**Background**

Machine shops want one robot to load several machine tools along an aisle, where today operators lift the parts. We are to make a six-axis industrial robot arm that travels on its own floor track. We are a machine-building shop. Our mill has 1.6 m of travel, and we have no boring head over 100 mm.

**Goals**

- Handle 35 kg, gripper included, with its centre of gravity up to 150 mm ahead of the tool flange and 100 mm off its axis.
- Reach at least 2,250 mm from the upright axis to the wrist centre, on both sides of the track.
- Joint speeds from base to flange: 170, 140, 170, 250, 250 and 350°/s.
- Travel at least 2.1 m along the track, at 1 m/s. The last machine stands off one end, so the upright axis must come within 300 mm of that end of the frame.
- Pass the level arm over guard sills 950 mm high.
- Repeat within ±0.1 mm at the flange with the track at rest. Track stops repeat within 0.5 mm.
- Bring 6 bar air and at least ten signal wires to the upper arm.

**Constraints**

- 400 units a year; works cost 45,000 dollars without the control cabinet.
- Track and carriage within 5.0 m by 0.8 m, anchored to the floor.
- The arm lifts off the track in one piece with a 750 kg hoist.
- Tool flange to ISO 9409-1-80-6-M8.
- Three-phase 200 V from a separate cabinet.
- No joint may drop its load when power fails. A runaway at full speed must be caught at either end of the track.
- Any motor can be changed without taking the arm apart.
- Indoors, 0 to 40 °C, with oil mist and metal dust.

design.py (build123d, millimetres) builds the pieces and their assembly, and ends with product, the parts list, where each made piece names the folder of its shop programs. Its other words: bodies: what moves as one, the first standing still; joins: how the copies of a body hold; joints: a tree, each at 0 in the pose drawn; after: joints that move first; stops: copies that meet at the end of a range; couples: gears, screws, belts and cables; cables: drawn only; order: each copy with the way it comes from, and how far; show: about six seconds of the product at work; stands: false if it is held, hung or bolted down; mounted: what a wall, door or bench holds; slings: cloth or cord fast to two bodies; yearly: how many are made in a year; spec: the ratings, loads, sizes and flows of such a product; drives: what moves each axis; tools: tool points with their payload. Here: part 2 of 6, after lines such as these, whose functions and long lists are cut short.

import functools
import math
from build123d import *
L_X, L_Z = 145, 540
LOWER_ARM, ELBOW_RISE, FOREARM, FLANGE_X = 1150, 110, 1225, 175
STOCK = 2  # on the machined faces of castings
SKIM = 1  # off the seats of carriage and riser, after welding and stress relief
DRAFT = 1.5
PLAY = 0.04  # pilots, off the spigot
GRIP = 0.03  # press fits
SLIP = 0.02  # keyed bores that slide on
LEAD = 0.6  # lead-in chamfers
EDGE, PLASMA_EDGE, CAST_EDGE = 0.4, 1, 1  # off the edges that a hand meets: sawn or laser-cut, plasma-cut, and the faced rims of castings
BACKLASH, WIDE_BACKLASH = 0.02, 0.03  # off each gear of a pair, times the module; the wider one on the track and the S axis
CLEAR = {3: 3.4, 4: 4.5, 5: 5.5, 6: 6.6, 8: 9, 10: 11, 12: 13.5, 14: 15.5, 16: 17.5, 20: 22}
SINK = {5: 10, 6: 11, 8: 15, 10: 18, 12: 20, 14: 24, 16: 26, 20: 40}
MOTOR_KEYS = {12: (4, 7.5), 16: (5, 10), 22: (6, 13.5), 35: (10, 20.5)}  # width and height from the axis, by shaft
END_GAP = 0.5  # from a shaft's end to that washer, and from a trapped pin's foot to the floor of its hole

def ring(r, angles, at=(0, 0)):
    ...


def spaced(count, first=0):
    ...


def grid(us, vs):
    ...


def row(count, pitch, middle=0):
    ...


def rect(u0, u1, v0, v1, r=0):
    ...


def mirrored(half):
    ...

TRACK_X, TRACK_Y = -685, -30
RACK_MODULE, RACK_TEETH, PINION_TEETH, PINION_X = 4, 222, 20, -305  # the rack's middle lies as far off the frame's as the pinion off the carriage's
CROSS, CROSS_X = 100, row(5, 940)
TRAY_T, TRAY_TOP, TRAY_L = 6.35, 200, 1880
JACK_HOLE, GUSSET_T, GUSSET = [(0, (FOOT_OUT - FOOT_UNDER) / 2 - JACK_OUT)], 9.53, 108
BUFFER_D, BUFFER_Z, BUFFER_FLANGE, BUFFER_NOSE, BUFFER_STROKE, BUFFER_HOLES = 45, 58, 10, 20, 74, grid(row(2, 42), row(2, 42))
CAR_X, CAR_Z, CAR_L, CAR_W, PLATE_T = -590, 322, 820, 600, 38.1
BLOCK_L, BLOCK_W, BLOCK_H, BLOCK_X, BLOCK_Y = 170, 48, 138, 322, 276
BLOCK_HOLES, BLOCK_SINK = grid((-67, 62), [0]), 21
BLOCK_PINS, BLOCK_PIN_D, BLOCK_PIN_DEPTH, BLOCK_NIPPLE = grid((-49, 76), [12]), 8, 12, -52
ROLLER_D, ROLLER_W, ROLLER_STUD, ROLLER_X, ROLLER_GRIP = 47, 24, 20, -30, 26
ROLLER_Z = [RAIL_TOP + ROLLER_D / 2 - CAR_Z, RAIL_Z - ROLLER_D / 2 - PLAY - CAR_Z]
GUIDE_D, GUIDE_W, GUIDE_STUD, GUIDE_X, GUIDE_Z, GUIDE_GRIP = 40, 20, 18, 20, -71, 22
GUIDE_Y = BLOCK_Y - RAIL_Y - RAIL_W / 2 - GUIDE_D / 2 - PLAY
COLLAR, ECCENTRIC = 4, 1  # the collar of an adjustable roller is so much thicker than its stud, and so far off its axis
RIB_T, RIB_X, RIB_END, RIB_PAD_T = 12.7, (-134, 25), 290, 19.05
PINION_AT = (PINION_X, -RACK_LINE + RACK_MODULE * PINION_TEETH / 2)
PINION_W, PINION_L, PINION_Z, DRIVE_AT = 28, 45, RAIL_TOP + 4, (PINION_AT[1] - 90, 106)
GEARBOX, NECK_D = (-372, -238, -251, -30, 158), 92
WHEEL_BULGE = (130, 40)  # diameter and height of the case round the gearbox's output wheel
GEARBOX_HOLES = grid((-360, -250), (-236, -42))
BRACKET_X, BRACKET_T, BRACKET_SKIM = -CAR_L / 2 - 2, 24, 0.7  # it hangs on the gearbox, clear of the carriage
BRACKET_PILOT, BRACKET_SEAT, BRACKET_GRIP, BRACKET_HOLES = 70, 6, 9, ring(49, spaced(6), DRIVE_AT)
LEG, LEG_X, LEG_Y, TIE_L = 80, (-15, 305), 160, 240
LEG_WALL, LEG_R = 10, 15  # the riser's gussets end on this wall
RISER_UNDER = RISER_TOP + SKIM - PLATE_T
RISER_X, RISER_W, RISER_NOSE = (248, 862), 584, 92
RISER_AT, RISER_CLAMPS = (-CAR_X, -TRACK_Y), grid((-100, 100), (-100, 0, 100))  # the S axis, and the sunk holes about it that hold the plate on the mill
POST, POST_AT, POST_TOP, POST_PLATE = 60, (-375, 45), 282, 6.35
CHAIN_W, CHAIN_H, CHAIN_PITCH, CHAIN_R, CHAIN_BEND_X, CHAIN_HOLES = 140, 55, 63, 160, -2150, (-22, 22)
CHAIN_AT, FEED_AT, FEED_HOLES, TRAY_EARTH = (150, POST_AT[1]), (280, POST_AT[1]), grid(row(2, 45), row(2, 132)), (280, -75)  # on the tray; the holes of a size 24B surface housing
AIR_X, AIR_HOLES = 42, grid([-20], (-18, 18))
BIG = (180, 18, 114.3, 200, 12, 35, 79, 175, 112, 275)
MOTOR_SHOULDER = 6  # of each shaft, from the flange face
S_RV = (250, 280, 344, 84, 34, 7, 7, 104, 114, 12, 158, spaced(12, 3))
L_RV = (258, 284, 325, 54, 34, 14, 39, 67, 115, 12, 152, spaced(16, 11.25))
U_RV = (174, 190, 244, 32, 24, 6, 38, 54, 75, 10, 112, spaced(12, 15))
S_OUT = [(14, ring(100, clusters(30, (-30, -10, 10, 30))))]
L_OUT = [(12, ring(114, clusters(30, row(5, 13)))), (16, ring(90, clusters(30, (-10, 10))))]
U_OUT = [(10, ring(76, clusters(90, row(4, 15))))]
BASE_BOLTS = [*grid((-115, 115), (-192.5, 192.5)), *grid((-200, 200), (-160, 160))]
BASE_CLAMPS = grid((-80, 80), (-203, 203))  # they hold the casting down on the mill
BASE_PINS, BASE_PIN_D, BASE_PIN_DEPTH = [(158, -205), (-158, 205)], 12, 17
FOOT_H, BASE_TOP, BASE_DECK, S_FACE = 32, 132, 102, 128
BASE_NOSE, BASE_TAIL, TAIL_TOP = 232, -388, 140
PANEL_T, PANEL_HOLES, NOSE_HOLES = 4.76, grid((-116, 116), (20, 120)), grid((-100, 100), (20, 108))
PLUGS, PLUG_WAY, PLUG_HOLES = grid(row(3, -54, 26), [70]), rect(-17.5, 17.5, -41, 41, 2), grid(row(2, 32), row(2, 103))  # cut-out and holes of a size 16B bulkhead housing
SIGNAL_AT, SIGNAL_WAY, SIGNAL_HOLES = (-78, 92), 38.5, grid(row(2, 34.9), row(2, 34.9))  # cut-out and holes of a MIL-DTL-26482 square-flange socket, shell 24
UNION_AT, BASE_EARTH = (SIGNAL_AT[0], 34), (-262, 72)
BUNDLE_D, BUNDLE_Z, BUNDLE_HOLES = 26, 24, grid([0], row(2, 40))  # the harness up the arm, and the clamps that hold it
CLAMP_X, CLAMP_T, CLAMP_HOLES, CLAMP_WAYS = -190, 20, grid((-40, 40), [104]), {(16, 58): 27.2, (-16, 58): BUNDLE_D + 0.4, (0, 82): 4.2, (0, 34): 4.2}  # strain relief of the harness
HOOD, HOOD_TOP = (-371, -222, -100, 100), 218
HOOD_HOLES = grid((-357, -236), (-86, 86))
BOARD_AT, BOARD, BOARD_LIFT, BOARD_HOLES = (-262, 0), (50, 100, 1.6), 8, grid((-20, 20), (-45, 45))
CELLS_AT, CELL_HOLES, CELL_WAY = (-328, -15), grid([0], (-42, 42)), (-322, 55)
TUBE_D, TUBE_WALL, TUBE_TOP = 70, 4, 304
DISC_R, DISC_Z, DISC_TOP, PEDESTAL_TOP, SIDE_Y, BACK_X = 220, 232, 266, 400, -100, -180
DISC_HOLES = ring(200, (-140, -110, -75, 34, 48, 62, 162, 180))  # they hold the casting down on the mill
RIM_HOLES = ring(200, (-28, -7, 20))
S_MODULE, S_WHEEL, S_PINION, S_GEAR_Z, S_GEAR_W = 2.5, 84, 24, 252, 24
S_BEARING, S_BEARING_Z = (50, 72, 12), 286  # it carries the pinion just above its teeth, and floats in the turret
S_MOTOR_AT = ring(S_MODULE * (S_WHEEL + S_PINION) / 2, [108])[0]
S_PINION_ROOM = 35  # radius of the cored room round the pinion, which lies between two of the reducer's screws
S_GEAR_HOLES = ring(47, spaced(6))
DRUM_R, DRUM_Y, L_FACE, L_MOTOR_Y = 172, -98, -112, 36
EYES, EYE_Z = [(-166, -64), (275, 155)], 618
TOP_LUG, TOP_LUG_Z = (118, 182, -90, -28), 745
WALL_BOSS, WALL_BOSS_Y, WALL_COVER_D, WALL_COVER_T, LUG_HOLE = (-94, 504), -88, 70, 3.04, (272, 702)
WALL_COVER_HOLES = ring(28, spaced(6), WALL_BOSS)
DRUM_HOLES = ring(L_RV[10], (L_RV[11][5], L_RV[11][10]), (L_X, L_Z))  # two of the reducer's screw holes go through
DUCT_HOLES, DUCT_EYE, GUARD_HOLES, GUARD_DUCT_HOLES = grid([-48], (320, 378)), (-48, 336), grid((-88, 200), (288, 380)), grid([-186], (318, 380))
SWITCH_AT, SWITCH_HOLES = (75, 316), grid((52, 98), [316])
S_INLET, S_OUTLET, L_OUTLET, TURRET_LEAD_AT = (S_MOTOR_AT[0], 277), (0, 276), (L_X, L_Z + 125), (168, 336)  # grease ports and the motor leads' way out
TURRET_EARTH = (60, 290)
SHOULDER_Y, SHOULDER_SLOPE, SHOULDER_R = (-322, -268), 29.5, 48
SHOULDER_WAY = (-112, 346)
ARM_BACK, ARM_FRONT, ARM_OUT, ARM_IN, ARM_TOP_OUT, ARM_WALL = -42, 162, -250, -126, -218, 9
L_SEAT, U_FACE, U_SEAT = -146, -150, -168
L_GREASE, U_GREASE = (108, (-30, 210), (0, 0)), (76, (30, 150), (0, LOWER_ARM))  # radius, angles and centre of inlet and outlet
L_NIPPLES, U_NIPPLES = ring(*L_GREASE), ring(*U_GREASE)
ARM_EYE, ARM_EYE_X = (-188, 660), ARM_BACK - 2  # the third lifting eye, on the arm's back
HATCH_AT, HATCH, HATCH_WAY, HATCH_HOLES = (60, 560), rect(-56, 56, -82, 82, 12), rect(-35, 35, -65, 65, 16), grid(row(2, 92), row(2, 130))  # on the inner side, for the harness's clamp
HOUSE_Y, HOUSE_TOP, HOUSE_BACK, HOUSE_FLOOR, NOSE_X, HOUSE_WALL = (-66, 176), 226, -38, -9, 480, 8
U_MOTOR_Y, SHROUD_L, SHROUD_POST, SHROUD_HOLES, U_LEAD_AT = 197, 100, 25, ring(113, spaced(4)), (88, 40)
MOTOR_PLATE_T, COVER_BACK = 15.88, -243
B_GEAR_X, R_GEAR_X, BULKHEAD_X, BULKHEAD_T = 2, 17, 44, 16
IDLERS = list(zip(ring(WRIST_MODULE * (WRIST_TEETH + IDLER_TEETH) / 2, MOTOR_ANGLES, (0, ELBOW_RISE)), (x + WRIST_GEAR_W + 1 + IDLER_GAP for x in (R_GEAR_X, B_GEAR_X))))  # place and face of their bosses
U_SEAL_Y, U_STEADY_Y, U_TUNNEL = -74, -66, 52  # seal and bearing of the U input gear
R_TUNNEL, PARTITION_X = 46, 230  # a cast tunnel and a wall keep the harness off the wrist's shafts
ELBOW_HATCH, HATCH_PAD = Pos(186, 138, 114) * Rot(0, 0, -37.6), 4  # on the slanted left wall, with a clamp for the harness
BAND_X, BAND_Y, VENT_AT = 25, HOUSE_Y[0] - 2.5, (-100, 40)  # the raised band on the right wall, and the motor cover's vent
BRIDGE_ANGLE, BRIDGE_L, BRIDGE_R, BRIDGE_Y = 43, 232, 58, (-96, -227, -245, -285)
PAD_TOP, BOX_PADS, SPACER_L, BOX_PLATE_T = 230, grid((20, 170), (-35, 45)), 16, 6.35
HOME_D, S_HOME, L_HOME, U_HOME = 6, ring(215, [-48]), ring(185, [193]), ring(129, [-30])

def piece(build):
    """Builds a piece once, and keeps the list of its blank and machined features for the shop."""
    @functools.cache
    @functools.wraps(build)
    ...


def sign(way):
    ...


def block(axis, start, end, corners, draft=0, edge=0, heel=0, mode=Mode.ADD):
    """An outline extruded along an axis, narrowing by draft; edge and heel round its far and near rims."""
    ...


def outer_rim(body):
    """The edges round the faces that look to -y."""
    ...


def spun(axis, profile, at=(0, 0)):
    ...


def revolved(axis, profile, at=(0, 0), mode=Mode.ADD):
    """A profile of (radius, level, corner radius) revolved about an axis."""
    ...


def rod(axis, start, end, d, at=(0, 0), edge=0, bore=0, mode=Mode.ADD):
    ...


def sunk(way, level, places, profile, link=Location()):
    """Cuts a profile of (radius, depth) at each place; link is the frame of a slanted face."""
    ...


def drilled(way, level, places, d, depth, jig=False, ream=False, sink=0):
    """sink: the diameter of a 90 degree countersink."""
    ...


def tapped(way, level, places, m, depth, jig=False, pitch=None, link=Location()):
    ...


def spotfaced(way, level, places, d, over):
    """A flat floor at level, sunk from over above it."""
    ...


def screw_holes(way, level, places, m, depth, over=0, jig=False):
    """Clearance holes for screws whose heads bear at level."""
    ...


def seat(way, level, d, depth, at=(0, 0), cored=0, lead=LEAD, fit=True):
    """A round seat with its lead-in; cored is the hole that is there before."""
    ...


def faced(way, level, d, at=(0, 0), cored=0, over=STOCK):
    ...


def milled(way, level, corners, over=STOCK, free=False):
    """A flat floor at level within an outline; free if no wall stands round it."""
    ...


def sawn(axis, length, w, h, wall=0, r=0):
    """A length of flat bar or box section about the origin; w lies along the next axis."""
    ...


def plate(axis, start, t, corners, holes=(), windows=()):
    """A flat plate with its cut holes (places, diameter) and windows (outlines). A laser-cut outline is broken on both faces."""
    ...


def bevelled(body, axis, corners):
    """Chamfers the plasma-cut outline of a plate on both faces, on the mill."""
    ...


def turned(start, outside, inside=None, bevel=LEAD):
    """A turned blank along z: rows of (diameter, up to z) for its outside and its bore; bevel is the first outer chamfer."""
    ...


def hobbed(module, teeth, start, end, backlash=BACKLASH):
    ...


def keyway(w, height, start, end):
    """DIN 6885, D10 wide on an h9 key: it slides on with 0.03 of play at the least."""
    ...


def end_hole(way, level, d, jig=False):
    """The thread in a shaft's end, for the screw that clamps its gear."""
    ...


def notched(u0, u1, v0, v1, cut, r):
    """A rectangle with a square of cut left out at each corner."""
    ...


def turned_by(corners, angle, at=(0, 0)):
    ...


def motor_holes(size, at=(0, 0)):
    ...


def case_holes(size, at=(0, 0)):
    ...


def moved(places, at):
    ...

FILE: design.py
@piece
def make_roller_block():
    half, floor = BLOCK_H / 2, GUIDE_Y - GUIDE_D / 2 - 3
    upper, lower, shelf = (half - SKIM + z for z in (*ROLLER_Z, GUIDE_Z))
    with BuildPart() as part:
        sawn("X", BLOCK_L, BLOCK_W, BLOCK_H)
        for span in ((shelf, half + 12), (-half - 12, shelf - GUIDE_GRIP)):  # room for the guide roller above its shelf, and for its nut below
            milled("+Y", floor, rect(GUIDE_X - GUIDE_D / 2 - 5, GUIDE_X + GUIDE_D / 2 + 5, *span, 8), BLOCK_W / 2 - floor)
        spotfaced("-Y", BLOCK_W / 2 - ROLLER_GRIP, grid([ROLLER_X], (upper, lower)), 42, BLOCK_W - ROLLER_GRIP)
        drilled("-Y", BLOCK_W / 2 - ROLLER_GRIP, [(ROLLER_X, upper)], ROLLER_STUD, ROLLER_GRIP + 2, ream=True)
        drilled("-Y", BLOCK_W / 2 - ROLLER_GRIP, [(ROLLER_X + ECCENTRIC, lower)], ROLLER_STUD + COLLAR, ROLLER_GRIP + 2, ream=True)
        screw_holes("-Z", BLOCK_SINK - half, BLOCK_HOLES, 16, BLOCK_H - BLOCK_SINK, BLOCK_SINK)
        drilled("-Z", shelf - GUIDE_GRIP, [(GUIDE_X + ECCENTRIC, GUIDE_Y)], GUIDE_STUD + COLLAR, GUIDE_GRIP + 2, ream=True)
        drilled("+Z", half, BLOCK_PINS, BLOCK_PIN_D, BLOCK_PIN_DEPTH + 2, ream=True)
        tapped("-Y", -BLOCK_W / 2, [(BLOCK_NIPPLE, (upper + lower) / 2)], 6, 11)
        drilled("+Y", BLOCK_W / 2, [(BLOCK_NIPPLE, (upper + lower) / 2)], 5, BLOCK_W - 12)  # it leads the grease to the rail's edge
    return part.part


@piece
def make_motor_bracket():
    y0, y1, z0, z1 = DRIVE_AT[0] - 127, DRIVE_AT[0] + 127, -5, 212
    corners = rect(y0, y1, z0, z1, 10)
    with BuildPart() as part:
        plate("X", -BRACKET_T - BRACKET_SKIM, BRACKET_T + 2 * BRACKET_SKIM, corners, [([DRIVE_AT], BRACKET_PILOT - 6)])
        for way, level in (("+X", 0), ("-X", -BRACKET_T)):
            milled(way, level, rect(y0 - 1, y1 + 1, z0 - 1, z1 + 1), BRACKET_SKIM, free=True)
        bevelled(part, "X", corners)
        seat("-X", -BRACKET_T, BIG[2], BRACKET_SEAT, DRIVE_AT, BRACKET_PILOT - 6)
        seat("-X", BRACKET_SEAT - BRACKET_T, BRACKET_PILOT, BRACKET_T - BRACKET_SEAT + 0.5, DRIVE_AT, BRACKET_PILOT - 6, lead=0)
        tapped("-X", -BRACKET_T, motor_holes(BIG, DRIVE_AT), 12, BRACKET_T + 4)
        screw_holes("-X", -BRACKET_GRIP, BRACKET_HOLES, 8, BRACKET_GRIP, BRACKET_T - BRACKET_SEAT - BRACKET_GRIP)
    return part.part


@piece
def make_track_pinion():
    with BuildPart() as part:
        turned(0, [(RACK_MODULE * (PINION_TEETH + 2), PINION_W), (58, PINION_L)], [(BIG[5] + SLIP, PINION_L)])
        hobbed(RACK_MODULE, PINION_TEETH, 0, PINION_W, WIDE_BACKLASH)
        keyway(*MOTOR_KEYS[35], 0, PINION_L)
    return part.part


@piece
def make_riser_leg():
    with BuildPart() as part:
        sawn("Z", RISER_UNDER - PLATE_T, LEG, LEG, LEG_WALL, LEG_R)
    return part.part


@piece
def make_riser_tie():
    with BuildPart() as part:
        sawn("X", TIE_L, LEG, LEG, 6, 10)
        tapped("-Y", -LEG / 2, AIR_HOLES, 6, 9, jig=True)
    return part.part


@piece
def make_riser_gusset():
    under = [RISER_AT[0] + x - LEG_X[1] - LEG / 2 for x in sorted({x for x, _ in BASE_BOLTS})[::-3]]
    reliefs = [c for x in under for c in ((x + 26, 0), (x + 14, -20), (x - 14, -20), (x - 26, 0))]  # room for the taps of the outer base screws
    with BuildPart() as part:
        plate("Y", -RIB_T / 2, RIB_T, [(0, 0), (0, -272), (12, -272), (495, -RISER_NOSE), (495, 0), *reliefs])
    return part.part


@piece
def make_riser_nose():
    with BuildPart() as part:
        plate("X", 0, RIB_T, rect(-LEG_Y - LEG / 2, LEG_Y + LEG / 2, -RISER_NOSE, 0))
    return part.part


@piece
def make_riser_deck():
    with BuildPart() as part:
        plate("Z", 0, GUSSET_T, rect(LEG_X[0] - LEG / 2, RISER_X[0], -LEG_Y - LEG / 2, LEG_Y + LEG / 2, 6))
    return part.part


@piece
def make_riser_plate():
    corners = rect(*RISER_X, -RISER_W / 2, RISER_W / 2, 4)
    with BuildPart() as part:
        plate("Z", SKIM - PLATE_T, PLATE_T, corners)
        drilled("+Z", SKIM, moved(RISER_CLAMPS, RISER_AT), 9, PLATE_T + 0.5, jig=True, sink=24)
        milled("+Z", 0, rect(RISER_X[0] - 1, RISER_X[1] + 1, -RISER_W / 2 - 1, RISER_W / 2 + 1), SKIM, free=True)
        bevelled(part, "Z", corners)
        drilled("+Z", 0, moved(BASE_PINS, RISER_AT), BASE_PIN_D, BASE_PIN_DEPTH, ream=True)
        tapped("+Z", 0, moved(BASE_BOLTS, RISER_AT), 20, PLATE_T + 6, jig=True)
    return part.part


@piece
def make_chain_post():
    with BuildPart() as part:
        sawn("Z", POST_TOP - PLATE_T, POST, POST, 4, 8)
    return part.part


@piece
def make_chain_plate():
    with BuildPart() as part:
        plate("Z", 0, POST_PLATE, rect(-45, 45, -CHAIN_W / 2, CHAIN_W / 2, 5))
        tapped("+Z", POST_PLATE, grid([0], CHAIN_HOLES), 6, POST_PLATE + 2.5, jig=True)
    return part.part


def chain_line():
    """The pins of the cable chain, from its fixed end to the carriage."""
    low, high = TRAY_TOP + CHAIN_H / 2, CAR_Z + POST_TOP + POST_PLATE + CHAIN_H / 2
    first, last = TRACK_X + CROSS_X[1] + CHAIN_AT[0] + 30, CAR_X + POST_AT[0] + 30
    bend = [Vector(q) for q in ring(CHAIN_R, row(8, -24, 186), (CHAIN_BEND_X, low + CHAIN_R))]
    count = round((last - bend[-1].X) / CHAIN_PITCH)
    upper = [(bend[-1].X + (last - bend[-1].X) * k / count, high - (high - bend[-1].Y) * max(1 - k / (count - 3), 0) ** 2) for k in range(1, count + 1)]
    count = round((first - CHAIN_BEND_X) / CHAIN_PITCH)
    return [Vector(first + (CHAIN_BEND_X - first) * k / count, low) for k in range(count)] + bend + [Vector(q) for q in upper]


@piece
def make_cable_chain():
    pins, half, side = chain_line(), CHAIN_H / 2, CHAIN_W / 2
    ways = [(b - a).normalized() for a, b in zip(pins, pins[1:])]
    across = [Vector(-w.Y, w.X) * half for w in [(a + b).normalized() for a, b in zip([ways[0], *ways], [*ways, ways[-1]])]]
    band = [tuple(p + n)[:2] for p, n in zip(pins, across)] + [tuple(p - n)[:2] for p, n in zip(pins, across)][::-1]
    links = [Pos((a.X + b.X) / 2, 0, (a.Y + b.Y) / 2) * Rot(0, -math.degrees(math.atan2(w.Y, w.X)), 0) for a, b, w in zip(pins, pins[1:], ways)]
    with BuildPart() as part:
        block("Y", -side, 12 - side, band)
        block("Y", side - 12, side, band)
        bar = block("Y", 6 - side, side - 6, rect(-13, 13, -2.5, 2.5), mode=Mode.PRIVATE)
        add([at * Pos(0, 0, z) * bar for at in links[1:-1] for z in (4 - half, half - 4)])
        for way in ("+Y", "-Y"):
            sunk(way, sign(way) * side, [(p.X, p.Y) for p in pins[1:-1]], [(8, -1), (8, 2)])
        for end in (pins[0], pins[-1]):
            block("Z", end.Y - half, end.Y - half + 5, rect(end.X - 55, end.X - 5, 6 - side, side - 6))
            sunk("+Z", end.Y - half + 5, grid([end.X - 30], CHAIN_HOLES), [(3.3, -1), (3.3, 6)])
    return part.part


@piece
def make_track_connector():
    with BuildPart() as part:
        block("Z", 0, 4, rect(-28.5, 28.5, -72, 72, 5))
        block("Z", 0, 56, rect(-22, 22, -60, 60, 5), edge=2)
        block("X", 22, 8, [(-54, 10, 3), (54, 10, 3), (54, 38, 3), (48, 46, 3), (-54, 46, 3)], mode=Mode.SUBTRACT)
        for y in row(6, 15):  # one contact for each module
            rod("X", 7, 18, 8, (y, 28))
        sunk("+Z", 4, FEED_HOLES, [(CLEAR[5] / 2, -1), (CLEAR[5] / 2, 5)])
    return part.part


@piece
def make_cam_follower(d, w, m, stud, collar=0):
    with BuildPart() as part:
        revolved("Z", [(0, -stud), (m / 2 - 1, -stud), (m / 2, 1 - stud), (m / 2, 0), (d * 0.35, 0), (d * 0.35, 1), (d / 2, 1, 0.6), (d / 2, w + 1, 0.6), (0, w + 1)])
        if collar:
            rod("Z", 0, -collar, m + COLLAR, (ECCENTRIC, 0), LEAD)
        block("Z", w - 5, w + 1, ring(m * 0.23, spaced(6)), mode=Mode.SUBTRACT)
        block("Z", -stud, 6 - stud, ring(m * 0.23, spaced(6)), mode=Mode.SUBTRACT)
    return part.part


@piece
def make_buffer():
    out = BUFFER_NOSE + BUFFER_STROKE
    with BuildPart() as part:
        block("Z", 0, BUFFER_FLANGE, rect(-28, 28, -28, 28, 4))
        revolved("Z", [(0, out - 246), (BUFFER_D / 2, out - 246, 2), (BUFFER_D / 2, BUFFER_NOSE, 1), (7, BUFFER_NOSE), (7, out - 10), (17.5, out - 10), (17.5, out, 1.5), (0, out)])
        sunk("+Z", BUFFER_FLANGE, BUFFER_HOLES, [(CLEAR[8] / 2, -1), (CLEAR[8] / 2, BUFFER_FLANGE + 1)])
    return part.part


@piece
def make_gearbox_case():
    x0, x1, y0, y1, top = GEARBOX
    neck, motor = PINION_Z + 2 - CAR_Z, BRACKET_X - BRACKET_T
    with BuildPart() as part:
        block("Z", PLATE_T, top, rect(x0, x1, y0, y1, 5), edge=3)
        rod("Z", *row(2, WHEEL_BULGE[1], DRIVE_AT[1]), WHEEL_BULGE[0], PINION_AT, 3)
        rod("X", x0, BRACKET_X, 116, DRIVE_AT, 1)
        rod("X", BRACKET_X, BRACKET_X - 8, BRACKET_PILOT - PLAY, DRIVE_AT, LEAD)
        for x in (x0 + 20, x1 - 20):
            block("Y", y0 + 5, y0, rect(x - 4, x + 4, PLATE_T + 26, top - 26), mode=Mode.SUBTRACT)
        block("Y", y0 + 5, y0, rect(x0 + 32, x1 - 32, PLATE_T + 16, top - 16, 8), mode=Mode.SUBTRACT)
        rod("Y", y0 + 6, y0, 30, (PINION_AT[0], PLATE_T / 2 + top / 2), 2)
        for at in grid((x0 + 18, x1 - 18), (PLATE_T + 14, top - 14)):
            rod("Y", y0 + 2, y0 - 3, 20, at, 1)
        for y in row(3, 62, (y0 + y1) / 2):
            block("X", x1 - 5, x1, rect(y - 26, y + 26, PLATE_T + 16, top - 16, 6), mode=Mode.SUBTRACT)
        block("Z", top - 4, top, rect(x0 + 28, x1 - 28, y0 + 28, y1 - 28, 10), mode=Mode.SUBTRACT)
        rod("Z", top - 5, top + 3, 70, PINION_AT, 2)
        rod("Z", PLATE_T, neck, NECK_D - PLAY, PINION_AT, 2)  # it carries the output bearing, just above the pinion
        rod("X", BRACKET_X - 9, x1 - 12, 60.1, DRIVE_AT, mode=Mode.SUBTRACT)
        rod("X", motor + 49.95, motor + 54.05, 65, DRIVE_AT, mode=Mode.SUBTRACT)
        rod("Z", neck - 1, top - 20, 45.1, PINION_AT, mode=Mode.SUBTRACT)
        rod("Z", DRIVE_AT[1] - 14.1, DRIVE_AT[1] + 14.1, 119, PINION_AT, mode=Mode.SUBTRACT)
        screw_holes("+Z", top - 11, GEARBOX_HOLES, 10, top - 11 - PLATE_T, 11)
        tapped("-X", BRACKET_X, BRACKET_HOLES, 8, 18)
    return part.part


def keyed_bore(d, start, end, fit):
    rod("Z", start, end, d + fit, mode=Mode.SUBTRACT)
    keyway(*MOTOR_KEYS[d], start, end)


def shaft_key(d, start, end):
    w, height = MOTOR_KEYS[d]
    block("X", 0, height, rect(-w / 2, w / 2, start, end, w / 2))


@piece
def make_gearbox_input():
    with BuildPart() as part:
        rod("Z", MOTOR_SHOULDER + 2, 184, 60)
        rod("Z", 50, 54, 64)
        keyed_bore(BIG[5], MOTOR_SHOULDER, BIG[6] + 2, SLIP)
    return part.part


@piece
def make_gearbox_output():
    """Along z from the shoulder that the pinion sits on, down toward its end."""
    with BuildPart() as part:
        middle = PINION_Z - CAR_Z - DRIVE_AT[1]
        rod("Z", 0, PINION_L - END_GAP, BIG[5], edge=LEAD)
        rod("Z", 0, middle - 26, 45)
        rod("Z", middle - 14, middle + 14, 118)
        shaft_key(35, 3, PINION_L - 3)
        end_hole("+Z", PINION_L - END_GAP, BIG[5])
    return part.part


@piece
def make_air_unit():
    with BuildPart() as part:
        block("Z", -2, 68, rect(-66, 66, -60, -3, 8), edge=5, heel=5)
        block("Y", -3, 0, rect(-50, 98, -30, 40, 4))
        revolved("Z", [(0, 0), (27, 0), (27, -60), (25, -64), (25, -139, 8), (0, -139)], (34, -32))
        revolved("Z", [(0, 0), (12, 0), (12, -20), (16, -20), (16, -82, 4), (0, -82)], (-34, -32))
        for z in (-34, -50, -66):  # the silencer's ribs
            rod("Z", z, z - 4, 34, (-34, -32), bore=27, mode=Mode.SUBTRACT)
        for span in ((-42, -14), (-122, -78)):  # the windows in the bowl's guard
            for y in (-1, 1):
                block("Y", -32 + y * 22, -32 + y * 28, rect(30, 38, *span, 3.5), mode=Mode.SUBTRACT)
        for x in (-34, 34):
            rod("Z", 66, 74, 46, (x, -32), 2)
        rod("X", -84, 84, 22, (-32, 36))
        rod("Y", -58, -68, 16, (34, 36))
        revolved("Y", [(0, -68), (25, -68, 3), (25, -88, 2), (22, -88), (22, -86), (0, -86)], (34, 36))
        screw_holes("-Y", -3, moved(AIR_HOLES, (sum(LEG_X) / 2 - AIR_X, 0)), 6, 3)
    return part.part


@piece
def make_air_knob():
    with BuildPart() as part:
        revolved("Z", [(0, 0), (19, 0), (17, 50, 4), (0, 50)])
        sunk("+Z", 50, ring(19.5, spaced(8)), [(3.5, -1), (3.5, 38)])
    return part.part


# Base and turret
@functools.cache
def base_casting():
    with BuildPart() as part:
        block("Z", -STOCK, FOOT_H + STOCK, mirrored([(BASE_NOSE, -186, 14), (185, -230, 14), (98, -230, 20), (0, -190, 60), (-98, -230, 20), (-172, -230, 14), (-234, -180, 14), (-234, -110)]), DRAFT, 3)
        revolved("Z", [(0, 10), (194, 10), (191, 104, 55), (172, BASE_TOP + STOCK, 4), (0, BASE_TOP + STOCK)])
        block("Z", -STOCK, BASE_TOP - 4, rect(90, BASE_NOSE + STOCK, -126, 126, 8), edge=5)
        block("Z", -STOCK, TAIL_TOP + STOCK, mirrored([(-100, -120), (-250, -120, 20), (-290, -137, 20), (BASE_TAIL - STOCK, -137, 6)]), edge=4)
        rib = block("X", 150, 236, [(-14, 20), (14, 20), (11, 120, 9), (-11, 120, 9)], edge=7, mode=Mode.PRIVATE)
        add([Rot(0, 0, a) * rib for a in (48, 132, -48, -132)])
        for y in (-122, 122):
            block("Z", TAIL_TOP - 4, TAIL_TOP + 18, rect(-384, -320, y - 12, y + 12, 4), DRAFT, 2)
            block("Z", 60, BASE_TOP - 1, rect(-180, -122, y - 28, y + 28, 8), DRAFT, 3)
        revolved("Z", [(0, -3), (168, -3), (164, BASE_DECK + STOCK - 4, 22), (0, BASE_DECK + STOCK - 4)], mode=Mode.SUBTRACT)
        block("X", BASE_TAIL - 3, CLAMP_X, rect(-102, 102, 16, 122, 14), edge=10, mode=Mode.SUBTRACT)
        block("X", -220, BASE_NOSE + 3, rect(-84, 84, 16, 96, 14), mode=Mode.SUBTRACT)
        block("X", 190, BASE_NOSE + 3, rect(-86, 86, 15, 104, 14), mode=Mode.SUBTRACT)
        rod("Z", 90, 140, TUBE_D - 5, mode=Mode.SUBTRACT)
        block("Y", -200, 200, rect(-14, 14, -10, 6, 4), mode=Mode.SUBTRACT)
        for at in BASE_CLAMPS + BASE_BOLTS:
            rod("Z", -STOCK - 1, 6, 20, at, 3, mode=Mode.SUBTRACT)
    return part.part


@piece
def make_base():
    with BuildPart() as part:
        add(base_casting())
        drilled("+Z", FOOT_H + STOCK, BASE_CLAMPS + BASE_BOLTS, 8, FOOT_H, jig=True)
        milled("-Z", 0, rect(BASE_TAIL - 8, BASE_NOSE + 8, -236, 236), free=True)
        drilled("-Z", 0, BASE_PINS, BASE_PIN_D, BASE_PIN_DEPTH, ream=True)
        for m, places in S_OUT:
            screw_holes("-Z", BASE_DECK, places, m, BASE_TOP + STOCK - BASE_DECK, 2 * STOCK)
        milled("+Z", TAIL_TOP, rect(HOOD[0] - 5, HOOD[1] + 5, HOOD[2] - 5, HOOD[3] + 5, 10))
        faced("+Z", BASE_TOP, S_RV[2] + 12, cored=TUBE_D - 5, over=TAIL_TOP + STOCK - BASE_TOP)
        seat("+Z", BASE_TOP, S_RV[0], BASE_TOP - S_FACE, cored=TUBE_D - 5)
        seat("+Z", S_FACE, TUBE_D - 2 * GRIP, 22, cored=TUBE_D - 5)
        screw_holes("+Z", FOOT_H, BASE_BOLTS, 20, FOOT_H, STOCK)
        tapped("+Z", TAIL_TOP, HOOD_HOLES, 6, 14)
        tapped("+Z", TAIL_TOP, moved(BOARD_HOLES, BOARD_AT), 3, 8)
        tapped("+Z", TAIL_TOP, moved(CELL_HOLES, CELLS_AT), 4, 9)
        tapped("+Z", TAIL_TOP, [BASE_EARTH], 6, 10)
        drilled("+Z", TAIL_TOP, [CELL_WAY], 20, 20)
        spotfaced("+Z", 117, S_HOME, 11, 3)
        drilled("+Z", 117, S_HOME, HOME_D, 12, ream=True)
        tapped("-X", BASE_TAIL - STOCK, PANEL_HOLES, 6, 14, jig=True)
        tapped("-X", CLAMP_X, CLAMP_HOLES, 5, 12, jig=True)
        tapped("+X", BASE_NOSE + STOCK, NOSE_HOLES, 6, 14, jig=True)
    return part.part


@functools.cache
def base_hood_casting():
    x0, x1, y0, y1 = HOOD
    with BuildPart() as part:
        block("Z", TAIL_TOP - STOCK, HOOD_TOP, rect(x0, x1, y0, y1, 8), DRAFT, 4)
        block("Z", TAIL_TOP - STOCK, HOOD_TOP - 6, notched(x0 + 6, x1 - 6, y0 + 6, y1 - 6, 18, 6), DRAFT, 3, mode=Mode.SUBTRACT)
    return part.part


@piece
def make_base_hood():
    x0, x1, y0, y1 = HOOD
    with BuildPart() as part:
        add(base_hood_casting())
        milled("-Z", TAIL_TOP, rect(x0 - 2, x1 + 2, y0 - 2, y1 + 2), free=True)
        drilled("-Z", TAIL_TOP, HOOD_HOLES, CLEAR[6], 31)
        spotfaced("+Z", TAIL_TOP + 30, HOOD_HOLES, SINK[6], HOOD_TOP - TAIL_TOP - 30)
    return part.part


def plug_holes():
    return [q for at in PLUGS for q in moved(PLUG_HOLES, at)]

@piece
def make_connector_plate():
    with BuildPart() as part:
        plate("X", -PANEL_T, PANEL_T, rect(-130, 130, 6, 134, 5), [(PANEL_HOLES, CLEAR[6]), ([SIGNAL_AT], SIGNAL_WAY)], [turned_by(PLUG_WAY, 0, at) for at in PLUGS])
        tapped("-X", -PANEL_T, moved(SIGNAL_HOLES, SIGNAL_AT), 3, PANEL_T + 1.5, jig=True)
        tapped("-X", -PANEL_T, plug_holes(), 4, PANEL_T + 2, jig=True)
        tapped("-X", -PANEL_T, [UNION_AT], 14, PANEL_T + 2.5, jig=True, pitch=1)
    return part.part


@piece
def make_nose_cover():
    with BuildPart() as part:
        plate("X", 0, PANEL_T, rect(-114, 114, 8, 120, 5), [(NOSE_HOLES, CLEAR[6])])
    return part.part


@piece
def make_battery_board():
    with BuildPart() as part:
        block("Z", 0, BOARD[2], rect(-BOARD[0] / 2, BOARD[0] / 2, -BOARD[1] / 2, BOARD[1] / 2))
        sunk("+Z", BOARD[2], BOARD_HOLES, [(1.6, -1), (1.6, 3)])
    return part.part


@piece
def make_cable_tube():
    with BuildPart() as part:
        turned(S_FACE - 22, [(TUBE_D, TUBE_TOP)], [(TUBE_D - 2 * TUBE_WALL, TUBE_TOP)])
    return part.part


@piece
def make_s_centre_gear():
    with BuildPart() as part:
        turned(0, [(S_MODULE * (S_WHEEL + 2), S_GEAR_W)], [(80, S_GEAR_W)])
        screw_holes("+Z", S_GEAR_W - 7, S_GEAR_HOLES, 6, S_GEAR_W - 7, 7)
        hobbed(S_MODULE, S_WHEEL, 0, S_GEAR_W, WIDE_BACKLASH)
    return part.part


@piece
def make_s_pinion():
    (bore, _, width), flange, shoulder = S_BEARING, PEDESTAL_TOP - S_GEAR_Z, S_BEARING_Z - S_GEAR_Z
    long = flange - MOTOR_SHOULDER
    with BuildPart() as part:
        turned(0, [(S_MODULE * (S_PINION + 2), S_GEAR_W + 2), (bore + 3.5, shoulder), (bore, shoulder + width + 1), (bore - 2, long)], [(41, flange - BIG[6] - END_GAP), (BIG[5] + SLIP, long)])
        hobbed(S_MODULE, S_PINION, 0, S_GEAR_W + 2, WIDE_BACKLASH)
        keyway(*MOTOR_KEYS[35], 0, long)
    return part.part


@functools.cache
def turret_casting():
    axis, (sx, sy) = (L_X, L_Z), S_MOTOR_AT
    with BuildPart() as part:
        revolved("Z", [(0, DISC_Z - STOCK), (DISC_R, DISC_Z - STOCK), (DISC_R, DISC_TOP, 4), (0, DISC_TOP)])
        block("Z", DISC_Z - STOCK, DISC_TOP + 1, turned_by(rect(200, DISC_R + 10, -34, 34, 6), -48), edge=3)
        block("Z", DISC_TOP - 2, DISC_TOP + 5, [(-100, -90), (-75, -165, 30), (10, -190, 60), (112, -158, 20), (140, -90)], edge=3)
        block("Z", DISC_TOP - 2, PEDESTAL_TOP - 4, [(BACK_X + 4, SIDE_Y + 2), (166, SIDE_Y + 2, 55), (172, 78, 45), (BACK_X + 4, 78)], edge=8)
        block("Y", SIDE_Y - STOCK, 216, [(BACK_X, 274), (-139, 274), (-139, 445, 5), (BACK_X, 396, 5)])
        block("Y", SIDE_Y - STOCK, SIDE_Y + 10, rect(BACK_X + 3, -30, DISC_TOP - 8, 394, 6))
        block("Y", SIDE_Y - STOCK, SIDE_Y + 10, rect(36, 112, DISC_TOP - 8, 346, 6))
        rod("Z", DISC_TOP - 2, PEDESTAL_TOP - 6, 104, S_MOTOR_AT)
        rod("Z", DISC_TOP - 2, 294, 252, edge=8)
        block("Z", PEDESTAL_TOP - 26, PEDESTAL_TOP + STOCK, rect(-140, sx + 92, 40, sy + 92, 16))
        revolved("Y", [(0, SIDE_Y - STOCK), (DRUM_R - CAST_EDGE - STOCK, SIDE_Y - STOCK), (DRUM_R - CAST_EDGE - STOCK, DRUM_Y - STOCK), (DRUM_R, DRUM_Y + CAST_EDGE), (DRUM_R, L_MOTOR_Y - 1, 6), (0, L_MOTOR_Y - 1)], axis)
        block("Y", L_MOTOR_Y - 2, L_MOTOR_Y + STOCK, rect(L_X - 92, L_X + 82, L_Z - 92, L_Z + 92, 12))
        collar = spun("Y", [(150, 20), (DRUM_R - 1, 20), (DRUM_R - 5, 85, 8), (152, 85, 5)], axis)
        add(collar & block("Y", 0, 100, rect(L_X - 60, L_X + 200, 300, 800), mode=Mode.PRIVATE))
        block("Y", -86, -62, [(-142, 390), (40, 390), (40, 625), (-142, 625, 8)], edge=4, heel=4)
        rod("Y", -80, WALL_BOSS_Y, WALL_COVER_D, WALL_BOSS)
        rod("Z", DISC_TOP - 2, DISC_TOP + 16, 22, (30, -168), 3)
        block("Z", 556, EYE_Z + STOCK, rect(-197, -136, -93, -35, 8), heel=6)
        block("Z", 560, EYE_Z + STOCK, rect(248, 304, 25, 186, 14), heel=8)
        block("Z", 690, TOP_LUG_Z, rect(*TOP_LUG, 6), DRAFT, 4)
        block("Y", -44, -32, [(215, 670), (285, 620), (288, 730, 14)])
        # Gear rooms and cable ways
        revolved("Y", [(0, -110), (160, -110), (160, -47), (139, -47), (139, -26), (143, -22), (143, 10, 6), (54, 10), (54, 45), (0, 45)], axis, Mode.SUBTRACT)
        revolved("Z", [(0, 220), (137, 220), (137, 241), (118, 241), (116, 286, 8), (39, 286), (39, 320), (0, 320)], mode=Mode.SUBTRACT)
        cored, over = S_BEARING[1] / 2 - STOCK, S_BEARING_Z + S_BEARING[2]
        revolved("Z", [(0, 247), (S_PINION_ROOM, 247, 4), (S_PINION_ROOM, S_BEARING_Z - 4), (cored, S_BEARING_Z - 1), (cored, over), (39, over + 10), (39, PEDESTAL_TOP - 10), (54, PEDESTAL_TOP - 10), (54, 410), (0, 410)], S_MOTOR_AT, Mode.SUBTRACT)
        block("Z", TUBE_TOP, 352, [(-170, -84, 6), (150, -84, 45), (156, 64, 35), (-170, 64, 6)], edge=8, heel=6, mode=Mode.SUBTRACT)
        add(block("Z", 330, 382, rect(-168, 120, -80, 60, 12), edge=8, mode=Mode.PRIVATE) - spun("Y", [(0, -100), (DRUM_R, -100), (DRUM_R, 100), (0, 100)], axis), mode=Mode.SUBTRACT)
        block("X", BACK_X - 1, -148, rect(-74, 186, 300, 372, 12), edge=5, mode=Mode.SUBTRACT)
        rod("Y", SIDE_Y - 5, -70, 36, SHOULDER_WAY, mode=Mode.SUBTRACT)
        rod("X", -160, -130, 40, TURRET_LEAD_AT, mode=Mode.SUBTRACT)
    return part.part


@piece
def make_turret():
    axis, (sx, sy) = (L_X, L_Z), S_MOTOR_AT
    with BuildPart() as part:
        add(turret_casting())
        drilled("+Z", DISC_TOP, DISC_HOLES, 8, DISC_TOP - DISC_Z + 3, jig=True)
        drilled("-Y", WALL_BOSS_Y, [WALL_BOSS], 8, 27, jig=True)
        drilled("-Y", -44, [LUG_HOLE], 9, 13, jig=True)
        drilled("+Y", L_MOTOR_Y + STOCK, motor_holes(BIG, axis), 8, 29, jig=True)
        drilled("+Y", L_MOTOR_Y - 1, DRUM_HOLES, 9, 82, jig=True)
        faced("-Z", DISC_Z, S_RV[2] + 8, cored=270)
        seat("-Z", DISC_Z, S_RV[1], 11, cored=230)
        seat("-Z", 286, 85, 10, cored=78)
        tapped("-Z", DISC_Z, case_holes(S_RV), 12, 24)
        drilled("-Z", DISC_Z - STOCK, S_HOME, HOME_D, DISC_TOP - DISC_Z + 5, ream=True)
        drilled("-Z", DISC_Z - STOCK, RIM_HOLES, 8, DISC_TOP - DISC_Z + 3)
        milled("+Z", PEDESTAL_TOP, rect(-132.5, 83, L_MOTOR_Y + STOCK + 0.2, sy + 190, 41))
        milled("+Z", PEDESTAL_TOP, rect(-132.5, -80, L_MOTOR_Y + STOCK + 0.2, 90, 10))
        seat("+Z", PEDESTAL_TOP, BIG[2], 6, S_MOTOR_AT, 108)
        seat("+Z", S_BEARING_Z + S_BEARING[2] + 5, S_BEARING[1] + SLIP, S_BEARING[2] + 8, S_MOTOR_AT, S_BEARING[1] - 2 * STOCK, lead=0)  # its cast cone leads the bearing in
        tapped("+Z", PEDESTAL_TOP, motor_holes(BIG, S_MOTOR_AT), 12, 30)
        spotfaced("+Z", EYE_Z, EYES, 40, STOCK)
        tapped("+Z", EYE_Z, EYES, 16, 30)
        faced("-Y", DRUM_Y, 2 * DRUM_R + 4, axis, 320, DRUM_Y - SIDE_Y + STOCK)
        seat("-Y", DRUM_Y, L_RV[2] + 3, L_FACE + L_RV[7] - DRUM_Y, axis, 278, fit=False)
        seat("-Y", L_FACE + L_RV[7], L_RV[1], 22, axis, 278)
        tapped("-Y", L_FACE + L_RV[7], case_holes(L_RV, axis), 12, 25)
        drilled("-Y", -86, moved(L_HOME, axis), HOME_D, 26, ream=True)
        milled("-Y", SIDE_Y, rect(BACK_X - 12, -20, 301, 456, 10))
        milled("-Y", SIDE_Y, rect(26, 122, 295, 352, 10))
        tapped("-Y", SIDE_Y, DUCT_HOLES, 8, 19)
        tapped("-Y", SIDE_Y, SWITCH_HOLES, 5, 12)
        drilled("-Y", SIDE_Y, [SWITCH_AT], 8, 20)
        milled("+Y", L_MOTOR_Y, rect(L_X - 96, L_X + 84, L_Z - 96, L_Z + 96, 10))
        seat("+Y", L_MOTOR_Y, BIG[2], 6, axis, 108)
        tapped("+Y", L_MOTOR_Y, motor_holes(BIG, axis), 12, 30, jig=True)
        tapped("-X", BACK_X, [*GUARD_HOLES, TURRET_EARTH], 6, 14, jig=True)
        tapped("-Y", WALL_BOSS_Y, WALL_COVER_HOLES, 4, 8, jig=True)
        tapped("+Y", S_MOTOR_AT[1] + 52, [S_INLET], 8, 20, jig=True)
        tapped("-Y", -126, [S_OUTLET], 8, 13, jig=True)
        tapped("+Y", L_MOTOR_Y - 1, [L_OUTLET], 8, 28, jig=True)
    return part.part


@piece
def make_wall_cover():
    r = WALL_COVER_D / 2
    with BuildPart() as part:
        plate("Y", WALL_BOSS_Y - WALL_COVER_T, WALL_COVER_T, turned_by(rect(-r, r, -r, r, r), 0, WALL_BOSS), [(WALL_COVER_HOLES, CLEAR[4])])
    return part.part


@functools.cache
def rear_guard_casting():
    with BuildPart() as part:
        block("X", BACK_X + STOCK, BACK_X - 26, rect(-200, 216, 275, 394, 10), 3, 6)
        block("X", BACK_X + STOCK, BACK_X - 20, notched(-100, 210, 281, 388, 22, 6), 3, 3, mode=Mode.SUBTRACT)
        block("X", BACK_X + STOCK, BACK_X - 20, rect(-172, -108, 281, 388, 8), 3, 3, mode=Mode.SUBTRACT)
    return part.part


@piece
def make_rear_guard():
    with BuildPart() as part:
        add(rear_guard_casting())
        milled("+X", BACK_X, rect(-202, 218, 273, 396), free=True)
        screw_holes("-X", BACK_X - 18, GUARD_HOLES + GUARD_DUCT_HOLES, 6, 18, 8)
    return part.part


def shoulder_bar(inset):
    nose = turned_by([(SHOULDER_R - inset, inset - SHOULDER_R, SHOULDER_R - inset), (SHOULDER_R - inset, SHOULDER_R - inset, SHOULDER_R - inset)], SHOULDER_SLOPE, (L_X, L_Z))
    edge = lambda x, side: L_Z + (x - L_X) * math.tan(math.radians(SHOULDER_SLOPE)) + side * (SHOULDER_R - inset) / math.cos(math.radians(SHOULDER_SLOPE))
    back, front, r = BACK_X + inset, -62 - inset, 14 - inset / 2
    return [(back, 305 + inset, r), (front, 305 + inset, r), (front, edge(front, -1), 12), *nose, (back, edge(back, 1), r + 6)], [(back, 305 + inset, r), (front, 305 + inset, r), (front, edge(front, 0), r), (-112, edge(-112, 1), r), (back, edge(back, 1), r + 6)]


@functools.cache
def shoulder_cover_casting():
    out, inner = SHOULDER_Y
    with BuildPart() as part:
        for inset, mode in ((0, Mode.ADD), (6, Mode.SUBTRACT)):
            bar, foot = shoulder_bar(inset)
            with BuildPart(mode=Mode.PRIVATE) as arm:
                block("Y", inner - inset, out - 5, bar)
                block("Z", 280, 640, [(-200, out + inset), (92, out + inset, 60), (210, out + inset + 24), (210, -200), (-200, -200)], mode=Mode.INTERSECT)
                fillet(outer_rim(arm), 10 - inset)
                block("Y", inner - inset - 1, SIDE_Y + STOCK - 2.5 * inset, foot)
                if inset:
                    rod("Y", inner - 12, inner + 14, 72, (L_X, L_Z))
                    add(spun("Y", [(0, inner - 6), (68, inner - 6, 3), (69, inner + 14), (0, inner + 14)], (L_X, L_Z)) - block("Y", inner, out, shoulder_bar(0)[0], mode=Mode.PRIVATE))
                    block("Y", -130, SIDE_Y + 5, rect(-146, -78, 316, 378, 14))
                else:
                    revolved("Y", [(0, inner + 11), (76, inner + 11), (74, inner - 12, 8), (0, inner - 12)], (L_X, L_Z))
                    block("Y", SIDE_Y - 12, SIDE_Y + STOCK, rect(-70, -36, 306, 392, 8))
            add(arm.part, mode=mode)
        for y, z in GUARD_DUCT_HOLES:
            rod("X", BACK_X + 2, BACK_X + 20, 16, (y, z), 4)
    return part.part


@piece
def make_shoulder_cover():
    with BuildPart() as part:
        add(shoulder_cover_casting())
        milled("+Y", SIDE_Y, rect(BACK_X - 4, -32, 300, 456), free=True)
        drilled("+Y", SIDE_Y, DUCT_HOLES, CLEAR[8], 12.5)
        drilled("+Y", SIDE_Y, [DUCT_EYE], 5, 12.5)
        tapped("-X", BACK_X, GUARD_DUCT_HOLES, 6, 14, jig=True)
    return part.part


# Lower arm
@functools.cache
def lower_arm_casting():
    top, w = (0, LOWER_ARM), ARM_WALL
    with BuildPart() as part:
        block("Y", ARM_IN, ARM_OUT - 10, [(ARM_BACK, 10, 20), (51, 10, 20), (51, 120, 28), (ARM_FRONT, 130, 34), (ARM_FRONT, 938, 30), (37, 1015, 30), (37, LOWER_ARM - 10, 20), (-37, LOWER_ARM - 10, 20),
                                          (-37, 1075, 30), (-66, 1040, 24), (-66, 982, 24), (ARM_BACK, 950, 30)], heel=8)
        block("X", -100, 200, [(-100, 0), (ARM_OUT, 0), (ARM_OUT, 830, 300), (ARM_TOP_OUT, 965, 200), (ARM_TOP_OUT, LOWER_ARM), (-100, LOWER_ARM)], mode=Mode.INTERSECT)
        fillet(outer_rim(part), 14)
        revolved("Y", [(0, DRUM_Y - 4), (168, DRUM_Y - 4, 2), (168, -124, 8), (150, -172, 8), (131, -172, 4), (128, L_SEAT - STOCK, 4), (74, L_SEAT - STOCK, 3), (72, ARM_OUT - 4, 4), (0, ARM_OUT - 4)])
        with BuildPart(mode=Mode.PRIVATE) as flare:
            block("Y", ARM_IN - 1, ARM_OUT, [(60, 0), (152, 0), (ARM_FRONT - 1, 60, 80), (ARM_FRONT - 1, 175), (60, 175)])
            block("X", 40, 200, [(-100, -5), (-171, -5), (-171, 120, 62), (ARM_OUT + 14, 134), (ARM_OUT + 14, 180), (-100, 180)], mode=Mode.INTERSECT)
            rod("Y", -100, ARM_OUT - 5, 264, mode=Mode.SUBTRACT)
        add(flare.part)
        block("Y", -128, -165, turned_by(rect(140, 198, -32, 32, 8), 193), edge=4, heel=4)
        revolved("Y", [(0, ARM_IN + 1), (116, ARM_IN + 1, 2), (116, -146, 8), (94, U_SEAT - STOCK, 6), (62, U_SEAT - STOCK, 3), (60, ARM_TOP_OUT - 4, 4), (0, ARM_TOP_OUT - 4)], top)
        block("Y", ARM_IN, ARM_IN - 16, turned_by(rect(100, 140, -11, 11, 10), -30, top), edge=2)
        block("Y", -150, -175, turned_by(rect(131, 149, -24, 24, 4), -44), edge=2)
        rod("Y", L_SEAT, -200, 22, (80, -6), 3)
        block("X", ARM_FRONT - 3, ARM_FRONT + 4, rect(ARM_OUT + 16, -145, 160, 198, 4), edge=2)
        # Cable way, reducer recesses and grease channels
        with BuildPart(mode=Mode.PRIVATE) as room:
            block("Y", ARM_IN - w, ARM_OUT + w, [(ARM_BACK + w, 180, 20), (ARM_FRONT - w, 150, 24), (ARM_FRONT - w, 932, 22), (20, 1012, 20), (ARM_BACK + w, 1012, 20)], edge=6, heel=6)
            block("Z", 20, 220, rect(ARM_BACK + w + 1, 42, ARM_OUT + w + 1, -180, 8))
            block("Z", 940, LOWER_ARM - 10, rect(-27, 27, -230, -178, 8))
            block("X", -100, 200, [(-100, 0), (ARM_OUT + w - 0.5, 0), (ARM_OUT + w - 0.5, 828, 300), (ARM_TOP_OUT + w - 1, 963, 200), (ARM_TOP_OUT + w - 1, LOWER_ARM), (-100, LOWER_ARM)], mode=Mode.INTERSECT)
            rod("Y", ARM_OUT - 10, -146, 120, edge=10)
            rod("Y", ARM_TOP_OUT - 10, -170, 96, top, 8)
            rod("Y", -90, L_FACE + STOCK, L_RV[0] - 2 * STOCK)
            rod("Y", -90, -124, 110, edge=6)
            block("Y", ARM_IN + 1, ARM_IN - w - 1, turned_by(HATCH_WAY, 0, HATCH_AT))
            for level, (r, angles, centre) in ((L_FACE, L_GREASE), (U_FACE, U_GREASE)):
                for a in angles:
                    block("Y", level + 10, level - 6, turned_by(rect(25, r + 8, -8, 8, 7), a, centre), edge=2)
            revolved("Y", [(0, -110), (99, -110), (98, U_FACE + 5, 3), (U_RV[0] / 2 - STOCK, U_FACE + 5), (U_RV[0] / 2 - STOCK, U_FACE + STOCK), (45, U_FACE + STOCK), (42, -158, 3), (0, -158)], top)
        add(room.part, mode=Mode.SUBTRACT)
        rod("X", ARM_EYE_X - STOCK, 4, 38, ARM_EYE, 3)
    return part.part


@piece
def make_lower_arm():
    top = (0, LOWER_ARM)
    with BuildPart() as part:
        add(lower_arm_casting())
        seat("+Y", DRUM_Y - 4, L_RV[0], DRUM_Y - 4 - L_FACE, cored=110)
        seat("+Y", U_FACE + 5, U_RV[0], 5, top, 84)
        drilled("+Y", -128, L_HOME, HOME_D, 39, ream=True)
        drilled("+Y", ARM_IN, moved(U_HOME, top), HOME_D, 18, ream=True)
        spotfaced("-X", ARM_EYE_X, [ARM_EYE], 40, STOCK)
        tapped("-X", ARM_EYE_X, [ARM_EYE], 16, 30)
        tapped("+Y", ARM_IN, moved(HATCH_HOLES, HATCH_AT), 6, ARM_WALL + 2.5, jig=True)
        tapped("-Y", L_SEAT - STOCK, L_NIPPLES, 8, 37, jig=True)
        tapped("-Y", U_SEAT - STOCK, U_NIPPLES, 8, 21, jig=True)
        for m, places in L_OUT:
            drilled("+Y", L_FACE, places, CLEAR[m], L_FACE - L_SEAT + 0.5)
            spotfaced("-Y", L_SEAT, places, SINK[m], STOCK)
        for m, places in U_OUT:
            drilled("+Y", U_FACE, moved(places, top), CLEAR[m], U_FACE - U_SEAT + 0.5)
            spotfaced("-Y", U_SEAT, moved(places, top), SINK[m], STOCK)
    return part.part


@piece
def make_arm_cover():
    with BuildPart() as part:
        plate("Y", 0, PANEL_T, HATCH, [(HATCH_HOLES, CLEAR[6]), (turned_by(BUNDLE_HOLES, 90), CLEAR[5])])
    return part.part


# Elbow
BRIDGE_AT = ring(BRIDGE_L, [BRIDGE_ANGLE])[0]
U_CASE_Y = U_FACE + U_RV[7]
PLATE_BACK = HOUSE_BACK - MOTOR_PLATE_T


@functools.cache
def elbow_housing_casting():
    (right, left), w, nose, back = HOUSE_Y, HOUSE_WALL, (0, ELBOW_RISE), HOUSE_BACK - STOCK
    with BuildPart() as part:
        block("Y", right, left, [(back - 30, HOUSE_TOP), (236, HOUSE_TOP, 40), (246, 10, 50), (60, -120, 60), (back - 30, -90)], edge=14, heel=14)
        block("Z", -150, 260, [(-100, -100), (300, -100), (300, 50), (135, left + 1, 60), (-100, left + 1)], mode=Mode.INTERSECT)
        rod("Y", right - 2, left + 2, 252)
        block("X", back, -200, rect(right - 1.5, left + 1.5, HOUSE_FLOOR - 3, 260), mode=Mode.SUBTRACT)
        revolved("Y", [(0, U_CASE_Y - STOCK), (135 - CAST_EDGE - STOCK, U_CASE_Y - STOCK), (135, U_CASE_Y + CAST_EDGE), (135, right - 1.5, 5), (0, right - 1.5)])
        revolved("Y", [(0, left + 1.5), (128, left + 1.5, 4), (128, U_MOTOR_Y + STOCK), (0, U_MOTOR_Y + STOCK)])
        rod("Y", right, U_CASE_Y - STOCK, 24, U_HOME[0])
        block("Y", right + 1, BAND_Y, rect(HOUSE_BACK + 1, BAND_X, 100, HOUSE_TOP - 14, 4), edge=2)
        add(ELBOW_HATCH * block("Y", 2 - w, HATCH_PAD, HATCH, mode=Mode.PRIVATE))
        revolved("X", [(0, 140), (60, 140), (93, 190, 60), (92, 290, 4), (88.5, 296, 4), (82, 440, 60), (82, 455, 6), (85, 460, 3), (85, NOSE_X + STOCK), (0, NOSE_X + STOCK)], nose)
        rod("Y", -40, BRIDGE_Y[0] - STOCK, 96, BRIDGE_AT)
        add(Pos(0, *nose) * Rot(50, 0, 0) * block("Z", 76, 86, rect(440, 464, -12, 12, 3), edge=1.5, mode=Mode.PRIVATE))
        for at in BOX_PADS:
            rod("Z", HOUSE_TOP - 22, PAD_TOP + STOCK, 30, at)
        # Rooms
        with BuildPart(mode=Mode.PRIVATE) as room:
            block("Y", right + w, left - w, [(BULKHEAD_X + BULKHEAD_T, HOUSE_TOP - w, 10), (228, HOUSE_TOP - w, 32), (238, 13, 42), (BULKHEAD_X + BULKHEAD_T, -110, 10)], edge=7, heel=7)
            block("Z", -150, 260, [(-100, -100), (290, -100), (290, 47), (132, left - w + 1, 52), (-100, left - w + 1)], mode=Mode.INTERSECT)
            add(spun("Y", [(36, right + w + 1), (117, right + w + 1, 8), (117, left - w - 1, 8), (36, left - w - 1)]) & block("Y", -100, 200, rect(-130, 130, -130, HOUSE_FLOOR - 11), mode=Mode.PRIVATE))
            revolved("X", [(0, 150), (50, 150), (84, 198, 50), (83, 262, 90), (73, 420, 20), (63, 440), (63, NOSE_X + 5), (0, NOSE_X + 5)], nose)
            for at in BOX_PADS:
                rod("Z", HOUSE_TOP, HOUSE_TOP - 22, 30, at, 5, mode=Mode.SUBTRACT)
            rod("Y", -40, BRIDGE_Y[0] + 24, 78, BRIDGE_AT, 6)
            rod("Y", -110, -30, 36, BRIDGE_AT)
            block("X", back - 1, BULKHEAD_X - STOCK, [(-54, 3, 58), (134, 3, 40), (138, 194, 44), (-54, 194, 20)], edge=5)
            rod("Y", right, left, U_TUNNEL + 14, mode=Mode.SUBTRACT)
            for at, face in IDLERS:
                rod("X", BULKHEAD_X, face - STOCK, 28, at, mode=Mode.SUBTRACT)
            rod("X", BULKHEAD_X, PARTITION_X + w, R_TUNNEL + 14, nose, mode=Mode.SUBTRACT)
            block("X", PARTITION_X, PARTITION_X + w + 1, rect(-100, 100, -40, HOUSE_TOP), mode=Mode.SUBTRACT)
            revolved("X", [(0, 0), (21, 0), (21, BULKHEAD_X + BULKHEAD_T), (R_TUNNEL / 2, BULKHEAD_X + 20), (R_TUNNEL / 2, PARTITION_X + 20), (0, PARTITION_X + 20)], nose)
            add(ELBOW_HATCH * block("Y", -w - 3, HATCH_PAD + 1, HATCH_WAY, mode=Mode.PRIVATE))
            revolved("Y", [(0, -110), (U_RV[1] / 2 - STOCK, -110), (U_RV[1] / 2 - STOCK, U_SEAL_Y - STOCK), (21.5, U_SEAL_Y - STOCK), (21.5, -57), (U_TUNNEL / 2, -54), (U_TUNNEL / 2, 186), (52, 186), (52, 210), (0, 210)])
        add(room.part, mode=Mode.SUBTRACT)
    return part.part
